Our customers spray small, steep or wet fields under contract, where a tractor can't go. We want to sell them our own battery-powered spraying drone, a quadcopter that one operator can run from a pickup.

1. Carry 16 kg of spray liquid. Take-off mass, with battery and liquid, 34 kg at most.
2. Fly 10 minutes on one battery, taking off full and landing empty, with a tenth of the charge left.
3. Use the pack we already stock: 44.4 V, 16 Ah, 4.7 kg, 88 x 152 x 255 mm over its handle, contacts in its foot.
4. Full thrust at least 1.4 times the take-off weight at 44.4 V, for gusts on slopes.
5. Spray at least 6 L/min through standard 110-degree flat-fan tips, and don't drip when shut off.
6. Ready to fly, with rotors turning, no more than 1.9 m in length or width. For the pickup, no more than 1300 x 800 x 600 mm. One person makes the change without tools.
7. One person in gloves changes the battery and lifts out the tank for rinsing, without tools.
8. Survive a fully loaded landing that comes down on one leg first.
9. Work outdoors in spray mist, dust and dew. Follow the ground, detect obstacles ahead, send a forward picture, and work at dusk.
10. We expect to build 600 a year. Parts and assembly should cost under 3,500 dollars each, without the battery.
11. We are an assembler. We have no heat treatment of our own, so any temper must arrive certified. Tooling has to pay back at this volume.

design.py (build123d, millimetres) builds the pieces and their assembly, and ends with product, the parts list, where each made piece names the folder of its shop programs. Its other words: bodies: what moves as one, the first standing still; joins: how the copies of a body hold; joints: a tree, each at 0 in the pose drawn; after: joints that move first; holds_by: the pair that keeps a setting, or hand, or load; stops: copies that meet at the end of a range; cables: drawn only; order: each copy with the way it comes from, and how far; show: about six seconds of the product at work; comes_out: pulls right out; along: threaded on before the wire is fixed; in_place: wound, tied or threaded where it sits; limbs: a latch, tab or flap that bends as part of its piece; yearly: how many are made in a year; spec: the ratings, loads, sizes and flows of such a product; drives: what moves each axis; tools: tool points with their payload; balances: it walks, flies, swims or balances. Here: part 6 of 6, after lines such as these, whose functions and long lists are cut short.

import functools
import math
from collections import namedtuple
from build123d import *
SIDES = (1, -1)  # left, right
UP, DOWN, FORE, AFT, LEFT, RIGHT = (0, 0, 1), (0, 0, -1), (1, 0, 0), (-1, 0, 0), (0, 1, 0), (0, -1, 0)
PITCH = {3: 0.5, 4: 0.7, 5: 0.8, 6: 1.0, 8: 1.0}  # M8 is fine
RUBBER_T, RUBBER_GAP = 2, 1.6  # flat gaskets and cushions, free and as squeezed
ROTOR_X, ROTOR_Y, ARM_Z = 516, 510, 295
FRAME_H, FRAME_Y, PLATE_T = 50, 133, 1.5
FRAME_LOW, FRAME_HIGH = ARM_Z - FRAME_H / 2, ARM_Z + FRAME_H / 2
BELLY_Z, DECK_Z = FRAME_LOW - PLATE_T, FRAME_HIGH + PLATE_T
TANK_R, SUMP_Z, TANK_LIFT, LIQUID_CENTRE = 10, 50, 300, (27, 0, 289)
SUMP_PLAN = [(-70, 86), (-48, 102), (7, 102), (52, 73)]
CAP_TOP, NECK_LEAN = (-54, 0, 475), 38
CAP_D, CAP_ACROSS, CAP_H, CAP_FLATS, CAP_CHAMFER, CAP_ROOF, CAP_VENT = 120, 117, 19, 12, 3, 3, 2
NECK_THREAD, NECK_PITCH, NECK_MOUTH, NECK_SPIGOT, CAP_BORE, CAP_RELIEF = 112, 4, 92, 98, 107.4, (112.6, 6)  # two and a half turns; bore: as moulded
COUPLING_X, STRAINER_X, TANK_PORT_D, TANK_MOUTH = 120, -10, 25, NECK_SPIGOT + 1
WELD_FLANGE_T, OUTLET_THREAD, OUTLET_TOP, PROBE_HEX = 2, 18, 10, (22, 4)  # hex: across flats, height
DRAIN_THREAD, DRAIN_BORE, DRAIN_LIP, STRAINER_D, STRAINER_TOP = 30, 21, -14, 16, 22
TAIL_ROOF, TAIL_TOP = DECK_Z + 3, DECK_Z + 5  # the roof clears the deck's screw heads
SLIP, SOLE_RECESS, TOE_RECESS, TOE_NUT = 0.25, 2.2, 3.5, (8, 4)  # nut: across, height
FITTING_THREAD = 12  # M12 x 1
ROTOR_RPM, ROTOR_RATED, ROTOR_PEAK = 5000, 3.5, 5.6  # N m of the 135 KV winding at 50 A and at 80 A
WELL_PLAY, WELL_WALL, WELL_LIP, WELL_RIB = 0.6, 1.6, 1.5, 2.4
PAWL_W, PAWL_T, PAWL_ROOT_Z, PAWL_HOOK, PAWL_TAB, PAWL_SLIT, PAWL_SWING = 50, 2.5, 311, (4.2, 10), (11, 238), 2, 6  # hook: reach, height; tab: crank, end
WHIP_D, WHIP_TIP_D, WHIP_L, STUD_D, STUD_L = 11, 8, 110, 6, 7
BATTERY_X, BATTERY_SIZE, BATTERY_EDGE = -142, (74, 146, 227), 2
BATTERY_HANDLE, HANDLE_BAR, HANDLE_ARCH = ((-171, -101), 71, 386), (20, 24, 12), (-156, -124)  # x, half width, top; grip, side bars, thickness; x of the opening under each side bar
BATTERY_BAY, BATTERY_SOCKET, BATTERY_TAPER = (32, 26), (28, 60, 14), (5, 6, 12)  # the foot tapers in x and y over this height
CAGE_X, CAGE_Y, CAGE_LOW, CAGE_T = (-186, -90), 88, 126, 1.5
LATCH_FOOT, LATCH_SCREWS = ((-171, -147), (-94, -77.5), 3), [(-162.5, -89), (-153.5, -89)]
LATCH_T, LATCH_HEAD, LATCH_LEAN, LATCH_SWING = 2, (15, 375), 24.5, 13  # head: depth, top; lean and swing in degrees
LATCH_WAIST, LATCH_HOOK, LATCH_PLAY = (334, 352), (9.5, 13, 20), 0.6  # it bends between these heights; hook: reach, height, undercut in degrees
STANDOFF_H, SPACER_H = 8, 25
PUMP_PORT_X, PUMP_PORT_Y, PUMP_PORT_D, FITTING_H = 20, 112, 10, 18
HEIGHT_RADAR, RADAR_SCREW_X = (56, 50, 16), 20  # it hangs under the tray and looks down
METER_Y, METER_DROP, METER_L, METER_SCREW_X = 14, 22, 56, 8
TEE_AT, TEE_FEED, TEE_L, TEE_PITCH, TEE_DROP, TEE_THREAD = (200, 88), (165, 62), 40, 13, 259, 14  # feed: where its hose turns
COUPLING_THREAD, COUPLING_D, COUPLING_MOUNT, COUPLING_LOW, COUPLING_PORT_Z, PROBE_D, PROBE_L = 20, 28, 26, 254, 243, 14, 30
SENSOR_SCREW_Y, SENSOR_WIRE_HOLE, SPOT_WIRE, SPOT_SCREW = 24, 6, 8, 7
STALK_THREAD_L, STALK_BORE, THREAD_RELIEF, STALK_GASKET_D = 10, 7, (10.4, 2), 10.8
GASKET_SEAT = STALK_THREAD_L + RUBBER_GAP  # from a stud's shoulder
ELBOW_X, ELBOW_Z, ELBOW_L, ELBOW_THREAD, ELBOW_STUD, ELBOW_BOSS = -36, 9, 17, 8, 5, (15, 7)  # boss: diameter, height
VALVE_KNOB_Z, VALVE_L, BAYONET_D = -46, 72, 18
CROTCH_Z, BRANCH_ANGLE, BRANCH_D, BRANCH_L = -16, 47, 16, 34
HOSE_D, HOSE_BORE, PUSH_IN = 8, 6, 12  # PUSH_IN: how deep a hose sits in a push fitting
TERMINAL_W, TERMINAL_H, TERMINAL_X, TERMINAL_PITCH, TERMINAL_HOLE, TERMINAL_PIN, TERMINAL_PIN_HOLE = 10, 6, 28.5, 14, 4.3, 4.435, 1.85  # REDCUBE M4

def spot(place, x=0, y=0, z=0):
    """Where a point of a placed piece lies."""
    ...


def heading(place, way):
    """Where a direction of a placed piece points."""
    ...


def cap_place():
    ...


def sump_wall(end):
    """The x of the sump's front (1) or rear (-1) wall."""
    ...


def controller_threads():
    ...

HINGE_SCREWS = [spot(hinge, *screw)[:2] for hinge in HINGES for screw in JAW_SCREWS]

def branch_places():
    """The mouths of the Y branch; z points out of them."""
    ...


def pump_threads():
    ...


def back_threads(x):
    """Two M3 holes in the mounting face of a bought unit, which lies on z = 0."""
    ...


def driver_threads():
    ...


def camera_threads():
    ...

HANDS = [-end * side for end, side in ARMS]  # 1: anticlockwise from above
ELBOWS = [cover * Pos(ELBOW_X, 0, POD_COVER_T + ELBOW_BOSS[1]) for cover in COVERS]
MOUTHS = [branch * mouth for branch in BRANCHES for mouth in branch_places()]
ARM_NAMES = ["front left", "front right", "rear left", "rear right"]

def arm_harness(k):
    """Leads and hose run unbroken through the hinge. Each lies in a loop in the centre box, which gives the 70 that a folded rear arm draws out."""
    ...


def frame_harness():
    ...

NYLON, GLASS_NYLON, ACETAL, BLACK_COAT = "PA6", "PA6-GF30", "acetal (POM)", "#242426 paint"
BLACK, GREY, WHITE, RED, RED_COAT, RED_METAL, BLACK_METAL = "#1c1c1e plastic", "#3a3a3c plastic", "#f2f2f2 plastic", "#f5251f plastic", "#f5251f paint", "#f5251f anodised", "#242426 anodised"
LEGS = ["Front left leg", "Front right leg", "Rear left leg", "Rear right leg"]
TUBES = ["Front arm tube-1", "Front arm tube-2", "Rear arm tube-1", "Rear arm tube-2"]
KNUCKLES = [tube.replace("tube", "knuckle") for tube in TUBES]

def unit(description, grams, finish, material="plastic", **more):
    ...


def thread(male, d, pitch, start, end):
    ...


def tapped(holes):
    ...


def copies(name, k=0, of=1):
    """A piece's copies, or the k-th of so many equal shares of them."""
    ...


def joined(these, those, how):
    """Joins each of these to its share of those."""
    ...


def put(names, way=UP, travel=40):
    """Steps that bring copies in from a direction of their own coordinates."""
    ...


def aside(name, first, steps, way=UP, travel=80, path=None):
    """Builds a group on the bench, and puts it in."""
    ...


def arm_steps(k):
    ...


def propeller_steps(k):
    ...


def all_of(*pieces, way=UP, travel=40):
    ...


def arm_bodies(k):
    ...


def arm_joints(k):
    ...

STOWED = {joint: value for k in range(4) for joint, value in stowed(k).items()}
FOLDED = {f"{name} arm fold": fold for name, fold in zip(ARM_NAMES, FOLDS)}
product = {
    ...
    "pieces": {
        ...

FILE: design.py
        "Phase grommet": unit("rubber cable grommet for a 10 hole, 7 long", 0.3, "black rubber", "rubber EPDM"),
        "Deck grommet": unit("rubber cable grommet 4 x 7 for 1.5 mm sheet", 0.4, "black rubber", "rubber EPDM"),
        "Coupling grommet": unit("rubber grommet 20 x 26 for 1.5 mm sheet", 2, "black rubber", "rubber EPDM"),
        "Deck seal": unit("self-adhesive closed-cell EPDM foam strip 4 x 4, 620 long", 1.5, "dark grey foam", "foam"),
        "Bulkhead seal": unit("self-adhesive closed-cell EPDM foam strip 4 x 4, 450 long", 1, "dark grey foam", "foam"),
        "Belly grommet": unit("rubber grommet strip for 1.5 mm sheet, 256 long", 2.5, "black rubber", "rubber EPDM"),
        "Mains clip": unit("self-adhesive nylon clip for two 7 mm cables", 1, BLACK, "PA6"),
        "Motor stator": unit("frameless brushless outrunner motor 9215, 135 KV, 48 V 80 A, N42SH magnets, sensorless", 320, "copper", "electrical steel"),
        "Motor rotor ring": unit("frameless brushless outrunner motor 9215, 135 KV, 48 V 80 A, N42SH magnets, sensorless", 120, "steel", "steel"),
        "Speed controller": unit("potted sensorless speed controller ESC 12S 80 A with 5 V lamp output", 75, BLACK_METAL, "aluminium", threads=tapped(controller_threads())),
        "Phase plug": unit("keyed three-pole motor plug 80 A", 6, "yellow plastic"),
        "Battery": unit("hard-case lithium battery pack 12S 44.4 V 16 Ah with BMS protection, thermistor, fuse and power switch", 4700, BLACK),
        "Battery socket": unit("two-pole battery connector with floating contacts, 60 V 200 A, 400 A peak", 60, BLACK, threads=tapped(back_threads(BATTERY_SOCKET[1] / 3))),
        "Lamp tape": unit("double-sided insulating foam tape 25 x 14 x 1.5", 0.3, "dark grey foam", "foam"),
        "Board terminal": unit("REDCUBE 74650094 M4 board terminal 85 A", 4.5, "tin", "brass", threads=[thread(False, 4, PITCH[4], (0, 0, TERMINAL_H), (0, 0, 0))]),
        "Mains lug": unit("angled two-hole crimp lug M4, 15.9 between holes, for 8 AWG", 6, "tin", "copper"),
        "Arm lug": unit("angled crimp ring lug M4 for 12 AWG", 2, "tin", "copper"),
        "Power socket": unit("XT60PW-F board connector 60 A", 4, "yellow plastic"),
        "Power plug": unit("XT60 cable plug 60 A", 4, "yellow plastic"),
        "Flight controller": unit("agricultural flight controller with IMU and barometer, 5 V 3 W", 70, "dark grey paint"),
        "Signal hub": unit("14-port CAN and PWM signal hub with LED driver, 5 V", 40, BLACK),
        "Radio receiver": unit("radio, video link and dual RTK receiver, 5 V 6 W", 45, BLACK),
        "Regulator": unit("power module: DC-DC converter 60 V to 5 V 8 A, with separately fused outputs and battery voltage telemetry", 40, BLACK),
        "GNSS antenna": unit("helical GNSS antenna 23 x 59 with a CAN compass in its head", 26, BLACK, threads=[thread(True, STUD_D, PITCH[6], (0, 0, 0), (0, 0, -STUD_L))]),
        "Whip antenna": unit("whip antenna 2.4 GHz, 110 long", 10, GREY, threads=[thread(True, STUD_D, PITCH[6], (0, 0, 0), (0, 0, -STUD_L))]),
        "Camera": unit("FPV camera 5 V 2 W", 45, GREY, threads=tapped(camera_threads())),
        "Obstacle radar": unit("obstacle radar 77 GHz, 5 V 2 W", 45, GREY, threads=tapped(back_threads(SENSOR_SCREW_Y))),
        "Height radar": unit("terrain radar 24 GHz, 5 V 1.5 W", 80, BLACK, threads=tapped(back_threads(RADAR_SCREW_X))),
        "Spotlight": unit("LED spotlight 5 V 3 W", 20, GREY, threads=tapped(back_threads(SPOT_SCREW))),
        "Pump": unit("brushless diaphragm pump 48 V 60 W, 4 L/min, with check valves", 330, BLACK, "PP", threads=tapped(pump_threads())),
        "Pump driver": unit("potted twin pump driver 48 V 120 W, fused, with empty-tank signal", 110, "#9a9c9e paint", "aluminium", threads=tapped(driver_threads())),
        "Hose fitting": unit("brass push fitting M10x1 for 8 mm hose", 14, "brass", "brass", threads=[thread(True, PUMP_PORT_D, 1, (0, 0, 0), (0, 0, -8))]),
        "Flow meter": unit("turbine flow meter 0.3 to 6 L/min, 5 V", 30, BLACK, "PP", threads=tapped(back_threads(METER_SCREW_X))),
        "Hose tee": unit("bulkhead push-fit tee for 8 mm hose", 12, BLACK, ACETAL, threads=[thread(True, TEE_THREAD, 1, (0, 0, FRAME_LOW - ARM_Z), (0, 0, TEE_DROP - ARM_Z))]),
        "Suction tee": unit("swivel push-fit branch tee M12x1 for 8 mm hose, with seal", 9, BLACK, ACETAL, threads=[
            thread(True, FITTING_THREAD, 1, (0, 0, COUPLING_PORT_Z - COUPLING_LOW), (0, 0, COUPLING_PORT_Z - COUPLING_LOW - STUD_L))]),
        "Hose elbow": unit("swivel push-fit elbow M8x1 for 8 mm hose, with seal", 7, BLACK, ACETAL, threads=[thread(True, ELBOW_THREAD, 1, (0, 0, 0), (0, 0, -ELBOW_STUD))]),
        "Drip valve": unit("anti-drip diaphragm nozzle body, opens at 0.7 bar", 32, BLACK, ACETAL, threads=[
            thread(False, FITTING_THREAD, 1, (0, 0, 0), (0, 0, -GASKET_SEAT)), thread(True, BAYONET_D, 1.5, (0, 0, 12 - VALVE_L), (0, 0, -VALVE_L))]),
        "Y branch": unit("twin nozzle adapter with union nut", 20, BLACK, ACETAL, threads=[
            thread(False, BAYONET_D, 1.5, (0, 0, 9), (0, 0, 0)), *(thread(True, BRANCH_D, 1.5, spot(mouth, z=-12), spot(mouth)) for mouth in branch_places())]),
        "Nozzle cap": unit("winged nozzle cap", 7, RED, ACETAL, threads=[thread(False, BRANCH_D, 1.5, (0, 0, -9), (0, 0, RUBBER_GAP))]),
        "Spray tip": unit("flat fan spray tip 110-025", 2, "light grey plastic", ACETAL),
        "Tip gasket": unit("tip gasket with screen, FKM", 1, "black rubber", "rubber FKM"),
        "Stalk gasket": unit("flat gasket 7 x 10.8 x 2, FKM", 0.2, "black rubber", "rubber FKM"),
        "Stalk seal": {"bought": "ORING 14x2", "material": "rubber FKM"},
        "Cap breather": unit("breather check valve, lets air in and no liquid out, spin-weld fitting", 2, WHITE, "HDPE"),
        "Coupling socket": unit("bulkhead dry-break coupling socket with O-ring", 35, BLACK, "PP", threads=[
            thread(True, COUPLING_THREAD, 1.5, (0, 0, BELLY_Z), (0, 0, COUPLING_LOW)), thread(False, FITTING_THREAD, 1, (0, 0, COUPLING_LOW), (0, 0, COUPLING_LOW + STALK_THREAD_L))]),
        "Coupling probe": unit("self-closing tank outlet M18x1.5 with seal and hose barb", 10, WHITE, "PP", threads=[thread(True, OUTLET_THREAD, 1.5, (0, 0, -WELD_FLANGE_T), (0, 0, OUTLET_TOP))]),
        "Sump strainer": unit("flanged suction strainer 50 mesh with hose barb", 8, WHITE, "PP"),
        "Outlet boss": unit("spin-weld boss M18x1.5", 4, WHITE, "HDPE", threads=[thread(False, OUTLET_THREAD, 1.5, (0, 0, -WELD_FLANGE_T), (0, 0, OUTLET_TOP))]),
        "Dip hose": unit("suction hose 13 x 9, 480 long", 39, "black rubber", "rubber EPDM"),
        "Hose clip": unit("stepless low-profile clip for 13 mm hose", 1.5, "stainless steel", "stainless steel 316"),
        "Drain neck": unit("spin-weld drain neck M30x2", 6, WHITE, "HDPE", threads=[thread(True, DRAIN_THREAD, 2, (0, 0, -WELD_FLANGE_T), (0, 0, DRAIN_LIP))]),
        "Drain gasket": unit("flat gasket 21 x 27 x 2, FKM", 0.8, "black rubber", "rubber FKM"),
        "Drain cap": unit("drain cap M30x2", 8, "light grey plastic", "PP", threads=[thread(False, DRAIN_THREAD, 2, (0, 0, -WELD_FLANGE_T - 1.5), (0, 0, DRAIN_LIP - RUBBER_GAP))]),
        "Bearing outer ring": {"bought": "BEARING 6901"},
        "Bearing inner ring": {"bought": "BEARING 6901"},
        "Shaft washer": unit("large washer ISO 7093 M5", 1.5, "stainless steel", "stainless steel 304"),
        "Blade washer": unit("PTFE thrust washer 12 x 20 x 0.5", 0.2, GREY, "PTFE"),
        "Blade cushion": unit("rubber washer 12 x 20 x 2, 60 Shore A", 0.5, "black rubber", "rubber EPDM"),
        "Shelf spacer": unit("hexagon spacer M3 x 25, male and female", 2, "aluminium", "aluminium", threads=[
            thread(True, 3, PITCH[3], (0, 0, 0), (0, 0, -7)), thread(False, 3, PITCH[3], (0, 0, SPACER_H), (0, 0, SPACER_H - 8))]),
        "Board standoff": unit("bonding standoff M3 x 8 with a 10 mm foot", 0.9, "stainless steel", "stainless steel 303", threads=[thread(False, 3, PITCH[3], (0, 0, 0), (0, 0, STANDOFF_H))]),
        "Tank pad": {"bought": "FOOT 16x4"},
        "Battery pad": {"bought": "FOOT 16x4"},
        "Whip nut": {"bought": "ISO4035 M6"},
        "Tee nut": {"bought": "ISO4035 M14x1"},
        "Coupling nut": {"bought": "ISO4035 M20x1.5"},
        "Rail nut": {"bought": "CLINCH M3"},
        "Cage nut": unit("flanged bonding nut M3", 0.3, "stainless steel", "stainless steel 303", threads=[thread(False, 3, PITCH[3], (0, 0, 1.5), (0, 0, -0.9))]),
        "Deck nut": unit("flanged bonding nut M3", 0.3, "stainless steel", "stainless steel 303", threads=[thread(False, 3, PITCH[3], (0, 0, 1.5), (0, 0, -0.9))]),
        "Leg sleeve": unit("compression limiter 8 x 5.3 x 4.5", 1, "stainless steel", "stainless steel 304"),
        "Leg washer": unit("large washer ISO 7093 M5", 1.5, "stainless steel", "stainless steel 304"),
        "Mast insert": {"bought": "INSERT M6x8"},
        "Whip insert": {"bought": "INSERT M6x8"},
        "Holder insert": {"bought": "INSERT M3x6"},
        "Canopy insert": {"bought": "INSERT M3x6"},
        "Cage rivet": {"bought": "RIVET 3x3", "finish": "blackened steel"},
        "Belly screw, thread lock": {"bought": "ISO7380 M4x10"},
        "Deck screw, thread lock": {"bought": "ISO7380 M4x10"},
        "Tongue screw, thread lock": {"bought": "ISO7380 M4x10"},
        "Fitting screw, thread lock": {"bought": "ISO7380 M4x10"},
        "Motor screw, thread lock": {"bought": "ISO7380 M4x10"},
        "Pump screw": {"bought": "ISO7380 M4x8"},
        "Bracket screw, thread lock": {"bought": "ISO7380 M4x12"},
        "Hinge screw, thread lock": {"bought": "ISO7380 M4x10"},
        "Leg screw": {"bought": "ISO4762 M5x20", "finish": "blackened steel"},
        "Root screw, thread lock": {"bought": "ISO7380 M4x6", "finish": "blackened steel"},
        "Pod pin screw, thread lock": {"bought": "ISO7380 M4x8"},
        "Terminal screw": {"bought": "ISO7380 M4x8"},
        "Gallery plug, thread sealant": {"bought": "ISO4026 M5x5", "material": "stainless steel 316", "finish": "stainless steel"},
        "Shaft screw, thread lock": {"bought": "ISO7380 M5x10"},
        "Pivot screw, thread lock": {"bought": "ISO7380 M6x25", "finish": "blackened steel"},
        "Hub screw, thread lock": {"bought": "ISO4762 M3x12", "finish": "blackened steel"},
        "Holder screw": {"bought": "ISO4762 M3x12", "finish": "blackened steel"},
        "Pod clamp screw": {"bought": "ISO4762 M3x16", "finish": "blackened steel"},
        "Stalk screw": {"bought": "ISO4762 M3x16", "finish": "blackened steel"},
        "Rail screw, thread lock": {"bought": "ISO7380 M3x6"},
        "Cage screw, thread lock": {"bought": "ISO7380 M3x6"},
        "Bulkhead screw, thread lock": {"bought": "ISO7380 M3x6"},
        "Sensor screw": {"bought": "ISO7380 M3x8"},
        "Camera screw": {"bought": "ISO4762 M3x8"},
        "Cradle nut": {"bought": "CLINCH M3"},
        "Battery socket screw": {"bought": "ISO7380 M3x8"},
        "Pod cover screw, thread lock": {"bought": "ISO7380 M3x8"},
        "Controller screw, thread lock": {"bought": "ISO7380 M3x8"},
        "Lens screw": {"bought": "ISO7380 M3x8", "finish": "blackened steel"},
        "Radar screw": {"bought": "ISO7380 M3x8"},
        "Tray screw": {"bought": "ISO7380 M3x8"},
        "Meter screw": {"bought": "ISO7380 M3x8"},
        "Driver screw, thread lock": {"bought": "ISO7380 M3x8"},
        "Shelf screw": {"bought": "ISO7380 M3x8"},
        "Canopy screw": {"bought": "ISO7380 M3x8"},
        "Tail screw": {"bought": "ISO7380 M3x8", "finish": "blackened steel"},
        "Latch screw": {"bought": "ISO7380 M3x8"},
        "Toe screw": {"bought": "ISO7380 M5x10"},
        "Toe nut": unit("square nut DIN 557 M5", 1.4, "stainless steel", "stainless steel 304", threads=[thread(False, 5, PITCH[5], (0, 0, 0), (0, 0, TOE_NUT[1]))]),
        "Skid screw": {"bought": "ISO7380 M3x10"},
        "Collar screw": {"bought": "ISO4762 M3x12", "finish": "blackened steel"},
        "Guide screw": {"bought": "TAPPING 2.9x9.5"},
    },
    "bodies": {
        "frame": ["Belly plate-1"],
        **{body: members for k in range(4) for body, members in arm_bodies(k).items()},
        "tank": ["Tank-1", "Filler neck-1", "Outlet boss-1", "Coupling probe-1", "Dip hose-1", *copies("Hose clip"), "Drain neck-1", "Drain gasket-1", "Sump strainer-1", "Drain cap-1"],
        "cap": ["Tank cap-1", "Cap gasket-1", "Cap breather-1"],
        "battery": ["Battery-1"],
    },
    "joins": [
        *joined(copies("Rail nut"), copies("Side rail"), "press"),
        # Carbon plates would split under pressed nuts, so theirs are bonded with epoxy
        *joined(copies("Cage nut"), ["Belly plate-1"], "glue"),
        *joined(copies("Deck nut") + copies("Board standoff"), ["Deck plate-1"], "glue"),
        # Knurled inserts are melted in with a hot tip, not pressed cold
        *joined(copies("Mast insert"), copies("Antenna mast"), "press"),
        *joined(copies("Whip insert"), copies("Whip holder"), "press"),
        *joined(copies("Holder insert"), copies("Whip holder"), "press"),
        *joined(copies("Canopy insert"), ["Canopy-1"], "press"),
        # Grommets and bearings; the outer rings also get retaining compound
        *joined(copies("Phase grommet"), copies("Motor pod"), "press"),
        *joined(copies("Bearing outer ring"), copies("Stator carrier"), "press"),
        *joined(copies("Bearing inner ring"), copies("Motor shaft"), "press"),
        # Plugs hold by their contact springs, and pull out by hand
        *joined(copies("Phase plug") + copies("Power plug"), copies("Speed controller") + copies("Power socket"), "press"),
        # Strips and the cap's gasket are bent into place
        ["Cap gasket-1", "Tank cap-1", "snap"],
        *joined(copies("Belly grommet"), ["Belly plate-1"], "snap"),
        ["Deck grommet-1", "Deck plate-1", "snap"],

        ["Coupling grommet-1", "Belly plate-1", "snap"],
        # Slit and split clamps on the tubes
        *joined(copies("Motor pod"), TUBES, "clamp"),
        *(join for name in ("Stay collar", "Stay link", "Antenna mast", "Whip holder") for join in joined(copies(name), TUBES[2:], "clamp")),
        # The dip hose is pushed over its barbs, and the clips are pinched shut on it
        *joined(["Coupling probe-1", "Sump strainer-1"], ["Dip hose-1"], "press"),
        *joined(copies("Hose clip"), ["Dip hose-1"], "crimp"),
        # Epoxy and solder
        *joined(KNUCKLES, TUBES, "glue"),
        *joined(copies("Motor stator"), copies("Stator carrier"), "glue"),
        *joined(copies("Motor rotor ring"), copies("Motor bell"), "glue"),
        *joined(copies("Board terminal") + copies("Power socket"), ["Power board-1"], "solder"),
        # The shells of a leg are hot-gas welded in a fixture
        *([f"{name} outer shell-1", f"{name} inner shell-1", "weld"] for name in LEGS),
        # Polyethylene is spin-welded by friction, with no filler
        *joined(["Filler neck-1", "Outlet boss-1", "Drain neck-1"], ["Tank-1"], "weld"),
        ["Cap breather-1", "Tank cap-1", "weld"],
        # The lenses are cemented; the others stick by their own backs or by thin insulating tape, and peel off for service
        *joined(copies("Lamp board"), [*copies("Motor pod"), "Canopy-1", "Canopy-1", "Lamp tape-1"], "glue"),
        ["Lamp tape-1", "Frame beam-1", "glue"],
        *joined([*copies("Tank pad"), "Regulator-1", "Cable seal-1", "Deck seal-1"], ["Deck plate-1"], "glue"),
        ["Bulkhead seal-1", "Bulkhead-1", "glue"],
        *joined(copies("Battery pad") + copies("Mains clip")[:4], ["Cage cradle-1"], "glue"),
        *joined(copies("Mains clip")[4:], ["Belly plate-1"], "glue"),
        *joined(["Damping pad-1", "Signal hub-1", "Radio receiver-1"], ["Avionics shelf-1"], "glue"),
        *joined(["Left headlamp lens-1", "Right headlamp lens-1"], ["Canopy-1"], "glue"),
        ["Flight controller-1", "Damping pad-1", "glue"],
        ["Tail lens-1", "Tail cover-1", "glue"],
    ],
    "joints": [
        *(joint for k in range(4) for joint in arm_joints(k)),
        {"name": "tank lift", "type": "slide", "on": "frame", "moves": "tank", "at": (0, 0, ARM_Z), "axis": UP, "range": [0, TANK_LIFT],
         "comes_out": True, "after": {"pawl": PAWL_SWING}, "holds_by": "hand"},  # seated, the pawl holds it; on its way out, the hand
        {"name": "cap", "type": "screw", "on": "tank", "moves": "cap", "at": CAP_TOP, "axis": heading(cap_place(), UP), "pitch": NECK_PITCH, "range": [0, 360 * CAP_H / NECK_PITCH], "comes_out": True},
        {"name": "battery lift", "type": "slide", "on": "frame", "moves": "battery", "at": (BATTERY_X, 0, ARM_Z), "axis": UP, "range": [0, TAIL_TOP - CAGE_LOW],
         "comes_out": True, "after": {"latch": LATCH_SWING}, "holds_by": "hand"},  # seated, the latch holds it; on its way out, the hand
    ],
    "stops": [{"joint": joint, "at": angle, "between": [KNUCKLES[k], f"Arm jaw-{k + 1}"]} for k, (joint, fold) in enumerate(FOLDED.items()) for angle in (0, fold)],
    "limbs": [{"name": "latch", "of": "Battery latch-1", "box": [(CAGE_X[0], -FRAME_Y, LATCH_WAIST[0]), (CAGE_X[1], 0, BATTERY_HANDLE[2])],
               "at": (BATTERY_X, LATCH_FOOT[1][1] - LATCH_T / 2, LATCH_WAIST[0]), "axis": FORE, "range": [0, LATCH_SWING]},
              {"name": "pawl", "of": "Tank well-1", "box": [(SUMP_PLAN[-1][0], -(PAWL_W + PAWL_SLIT) / 2, PAWL_TAB[1] - 1), (COUPLING_X, (PAWL_W + PAWL_SLIT) / 2, PAWL_ROOT_Z - 1)],
               "at": (sump_wall(1) + WELL_PLAY + PAWL_T / 2, 0, PAWL_ROOT_Z - 1), "axis": RIGHT, "range": [0, PAWL_SWING]}],
    "drives": [{"joint": f"{name} rotor", "by": [f"Motor stator-{k + 1}", f"Motor rotor ring-{k + 1}"], "rated": ROTOR_RATED, "peak": ROTOR_PEAK, "speed": 6 * ROTOR_RPM}
               for k, name in enumerate(ARM_NAMES)],
    "tools": [{"on": "Tank-1", "at": LIQUID_CENTRE, "payload_kg": 16}],
    "balances": True,
    # 44.4 V rail, 120 A in a loaded hover, 290 A at full thrust and 324 A at the drives' peak, both for seconds: battery (with its switch and fuse) > socket >
    #   two 8 AWG mains a pole (60 A and 7 W/m each in hover) > eight bolted terminals, two a cable > power board, coated and in the sealed bay.
    #   Each motor, 30 A and 72 A: two bolted terminals > twisted 12 AWG pair through the arm's hinge > 80 A speed controller > plug > three phase leads. No encoders or brakes.
    #   Pumps, 3 A: fused XT60 outlet > pump driver > a three-core lead to each pump.
    # 5 V rail, 4.5 A of 8: fused XT60 outlet > regulator > one fused pair each to flight controller (0.6 A), signal hub (2.1 A), receiver (1.6 A) and headlamps (0.2 A).
    #   The regulator also reports the pack's voltage to the flight controller, which flies home before the battery cuts out.
    #   Signal hub: throttle leads of the four speed controllers and the pump driver, flow meters, both radars, the compasses on the masts, spotlights, tail lamp.
    #   Receiver: two GNSS antennas, four whips and the camera. Each pod lamp hangs on its speed controller.
    # The stop is the transmitter's disarm command, or the battery's switch.
    # The pale blue runs are polyurethane hoses. Signal leads are multicore, and their small keyed plugs aren't drawn
    "cables": [*(run for k in range(4) for run in arm_harness(k)), *frame_harness()],
    # Leads and hoses are laid in the frame before the deck goes on, and drawn through each tube before its pod
    "order": [
        {"put": ["Belly plate-1"]},
        *all_of("Cage nut", "Belly grommet", "Coupling grommet"), {"put": copies("Arm jaw"), "from": UP, "travel": 40},
        *put(copies("Mains clip")[4:], RIGHT), *put(copies("Belly screw, thread lock")[:len(HINGE_SCREWS)]),
        *(step for k, side in enumerate(("left", "right")) for step in aside(f"{side} rail", f"Side rail-{k + 1}", [
            *put(copies("Rail nut", k, 2), travel=10), *put(f"Stay fitting-{k + 1}"), *put(copies("Fitting screw, thread lock", k, 2))])),
        *put(copies("Rail screw, thread lock", 0, 2)), *all_of("Tongue screw, thread lock", travel=11), *all_of("Tank well", travel=110), *all_of("Frame beam"),
        *put(copies("Belly screw, thread lock")[len(HINGE_SCREWS):]),
        *all_of("Coupling socket", "Coupling nut", "Suction tee", "Hose tee", "Tee nut", "Flow meter", "Meter screw"),
        *put("Pump driver-1", DOWN), *all_of("Driver screw, thread lock"),
        *aside("pump set", "Pump tray-1", all_of("Height radar", "Radar screw", "Pump", "Tray screw", "Hose fitting"), DOWN), *all_of("Pump screw"),
        *put(copies("Whip antenna", 1, 2)), *all_of("Whip nut", "Leg block"), *put("Lamp tape-1"), *put("Lamp board-7"),
        *aside("deck", "Deck plate-1", [*all_of("Board standoff", way=DOWN), *all_of("Deck nut", "Deck grommet", "Tank pad", "Cable seal", "Deck seal")]),
        *all_of("Deck screw, thread lock"), *put(copies("Rail screw, thread lock", 1, 2)),
        *aside("cage", "Cage cradle-1", [*all_of("Battery socket", "Battery socket screw"), *all_of("Battery pad", way=DOWN), *all_of("Cage panel", way=AFT), *all_of("Cage rivet"),
                                         *all_of("Battery guide", travel=150), *all_of("Guide screw"), *put(copies("Mains clip")[:4], RIGHT)], DOWN),
        *all_of("Cage screw, thread lock"),
        *(step for k, name in enumerate(LEGS) for step in aside(name.lower(), f"{name} inner shell-1", [
            {**put(f"{name} outer shell-1", (0, SIDES[k % 2], 0))[0], "put": [f"Toe nut-{k + 1}"]}, *put(f"{name} outer shell-1", (0, SIDES[k % 2], 0)),
            *put(copies("Leg sleeve", k, 4), DOWN)], DOWN, 20)),
        *all_of("Leg washer", "Leg screw"),
        *(step for k, side in enumerate(("left", "right")) for step in aside(f"{side} skid", f"Skid-{k + 1}", [*put(copies("Foot")[k::2], AFT), *put(copies("Skid screw")[k::2])], DOWN)),
        *all_of("Toe screw"),
        *aside("sensor bar", "Sensor bracket-1", [*aside("camera", "Camera cradle-1", all_of("Cradle nut", "Camera", "Camera screw"), FORE),
                                                  *all_of("Obstacle radar", "Spotlight", "Sensor screw")], FORE), *all_of("Bracket screw, thread lock"),
        *(step for k in range(4) for step in arm_steps(k)),
        *all_of("Bulkhead", "Bulkhead screw, thread lock", "Bulkhead seal", "Regulator"),
        *aside("power board", "Power board-1", all_of("Board terminal", "Power socket")), *all_of("Shelf spacer", "Mains lug", "Arm lug", "Terminal screw"), *all_of("Power plug", way=FORE, travel=12),
        *all_of("Avionics shelf", "Shelf screw", "Damping pad", "Flight controller", "Signal hub", "Radio receiver"),
        *aside("canopy", "Canopy-1", [*all_of("Canopy insert", travel=12), *put(["Lamp board-5", "Lamp board-6"]), *all_of("Left headlamp lens", "Right headlamp lens")],
               path=[(22, 0, 0), (0, 0, 180)]),
        *all_of("Canopy screw"),
        *aside("tail", "Tail cover-1", all_of("Tail lens")), *all_of("Tail screw", travel=15), *all_of("Battery latch"), *all_of("Latch screw", travel=12),
        *(step for k in range(4) for step in propeller_steps(k)),
        # The dip hose goes in through the outlet's boss, clipped on the probe; its other end is drawn out of the drain and clipped on the strainer
        *aside("tank", "Tank-1", [*all_of("Outlet boss", "Drain neck", "Coupling probe", "Drain gasket", "Sump strainer", way=DOWN),
                                  {"put": ["Dip hose-1"], "in_place": "threaded"}, {"put": copies("Hose clip"), "along": "Dip hose-1"}, *put("Drain cap-1", DOWN), *all_of("Filler neck"),
                                  *aside("cap", "Tank cap-1", [*put("Cap breather-1"), *put("Cap gasket-1", DOWN)], heading(cap_place(), UP))], travel=TANK_LIFT),
        *put("Battery-1", travel=260),
    ],
    "show": [
        {"move": STOWED, "seconds": 0.8},
        {"move": FOLDED, "seconds": 1.4},
        {"move": dict.fromkeys(FOLDED, 0), "seconds": 1.4},
        {"move": dict.fromkeys(STOWED, 0), "seconds": 0.8},
        {"light": True, "seconds": 0.5},
        {"move": {f"{name} rotor": hand * 1440 for name, hand in zip(ARM_NAMES, HANDS)}, "seconds": 3, "steady": True},
    ],
    # watts: mean draw while the tank empties. flows: the made part of each spray line, from the pod's elbow to one of its two tips
    "spec": {"grams": 18000, "volts": 44.4, "watts": 3800, "run_hours": 0.17, "use": "outdoor", "rpm": ROTOR_RPM,
             "flows": [{"of": "water", "bar": 3, "in": spot(elbow, PUSH_IN + 1 - ELBOW_L, 0, ELBOW_Z), "out": spot(mouth, z=RUBBER_GAP + 8), "bore": 1.4} for elbow, mouth in zip(ELBOWS, MOUTHS[::2])]},
}
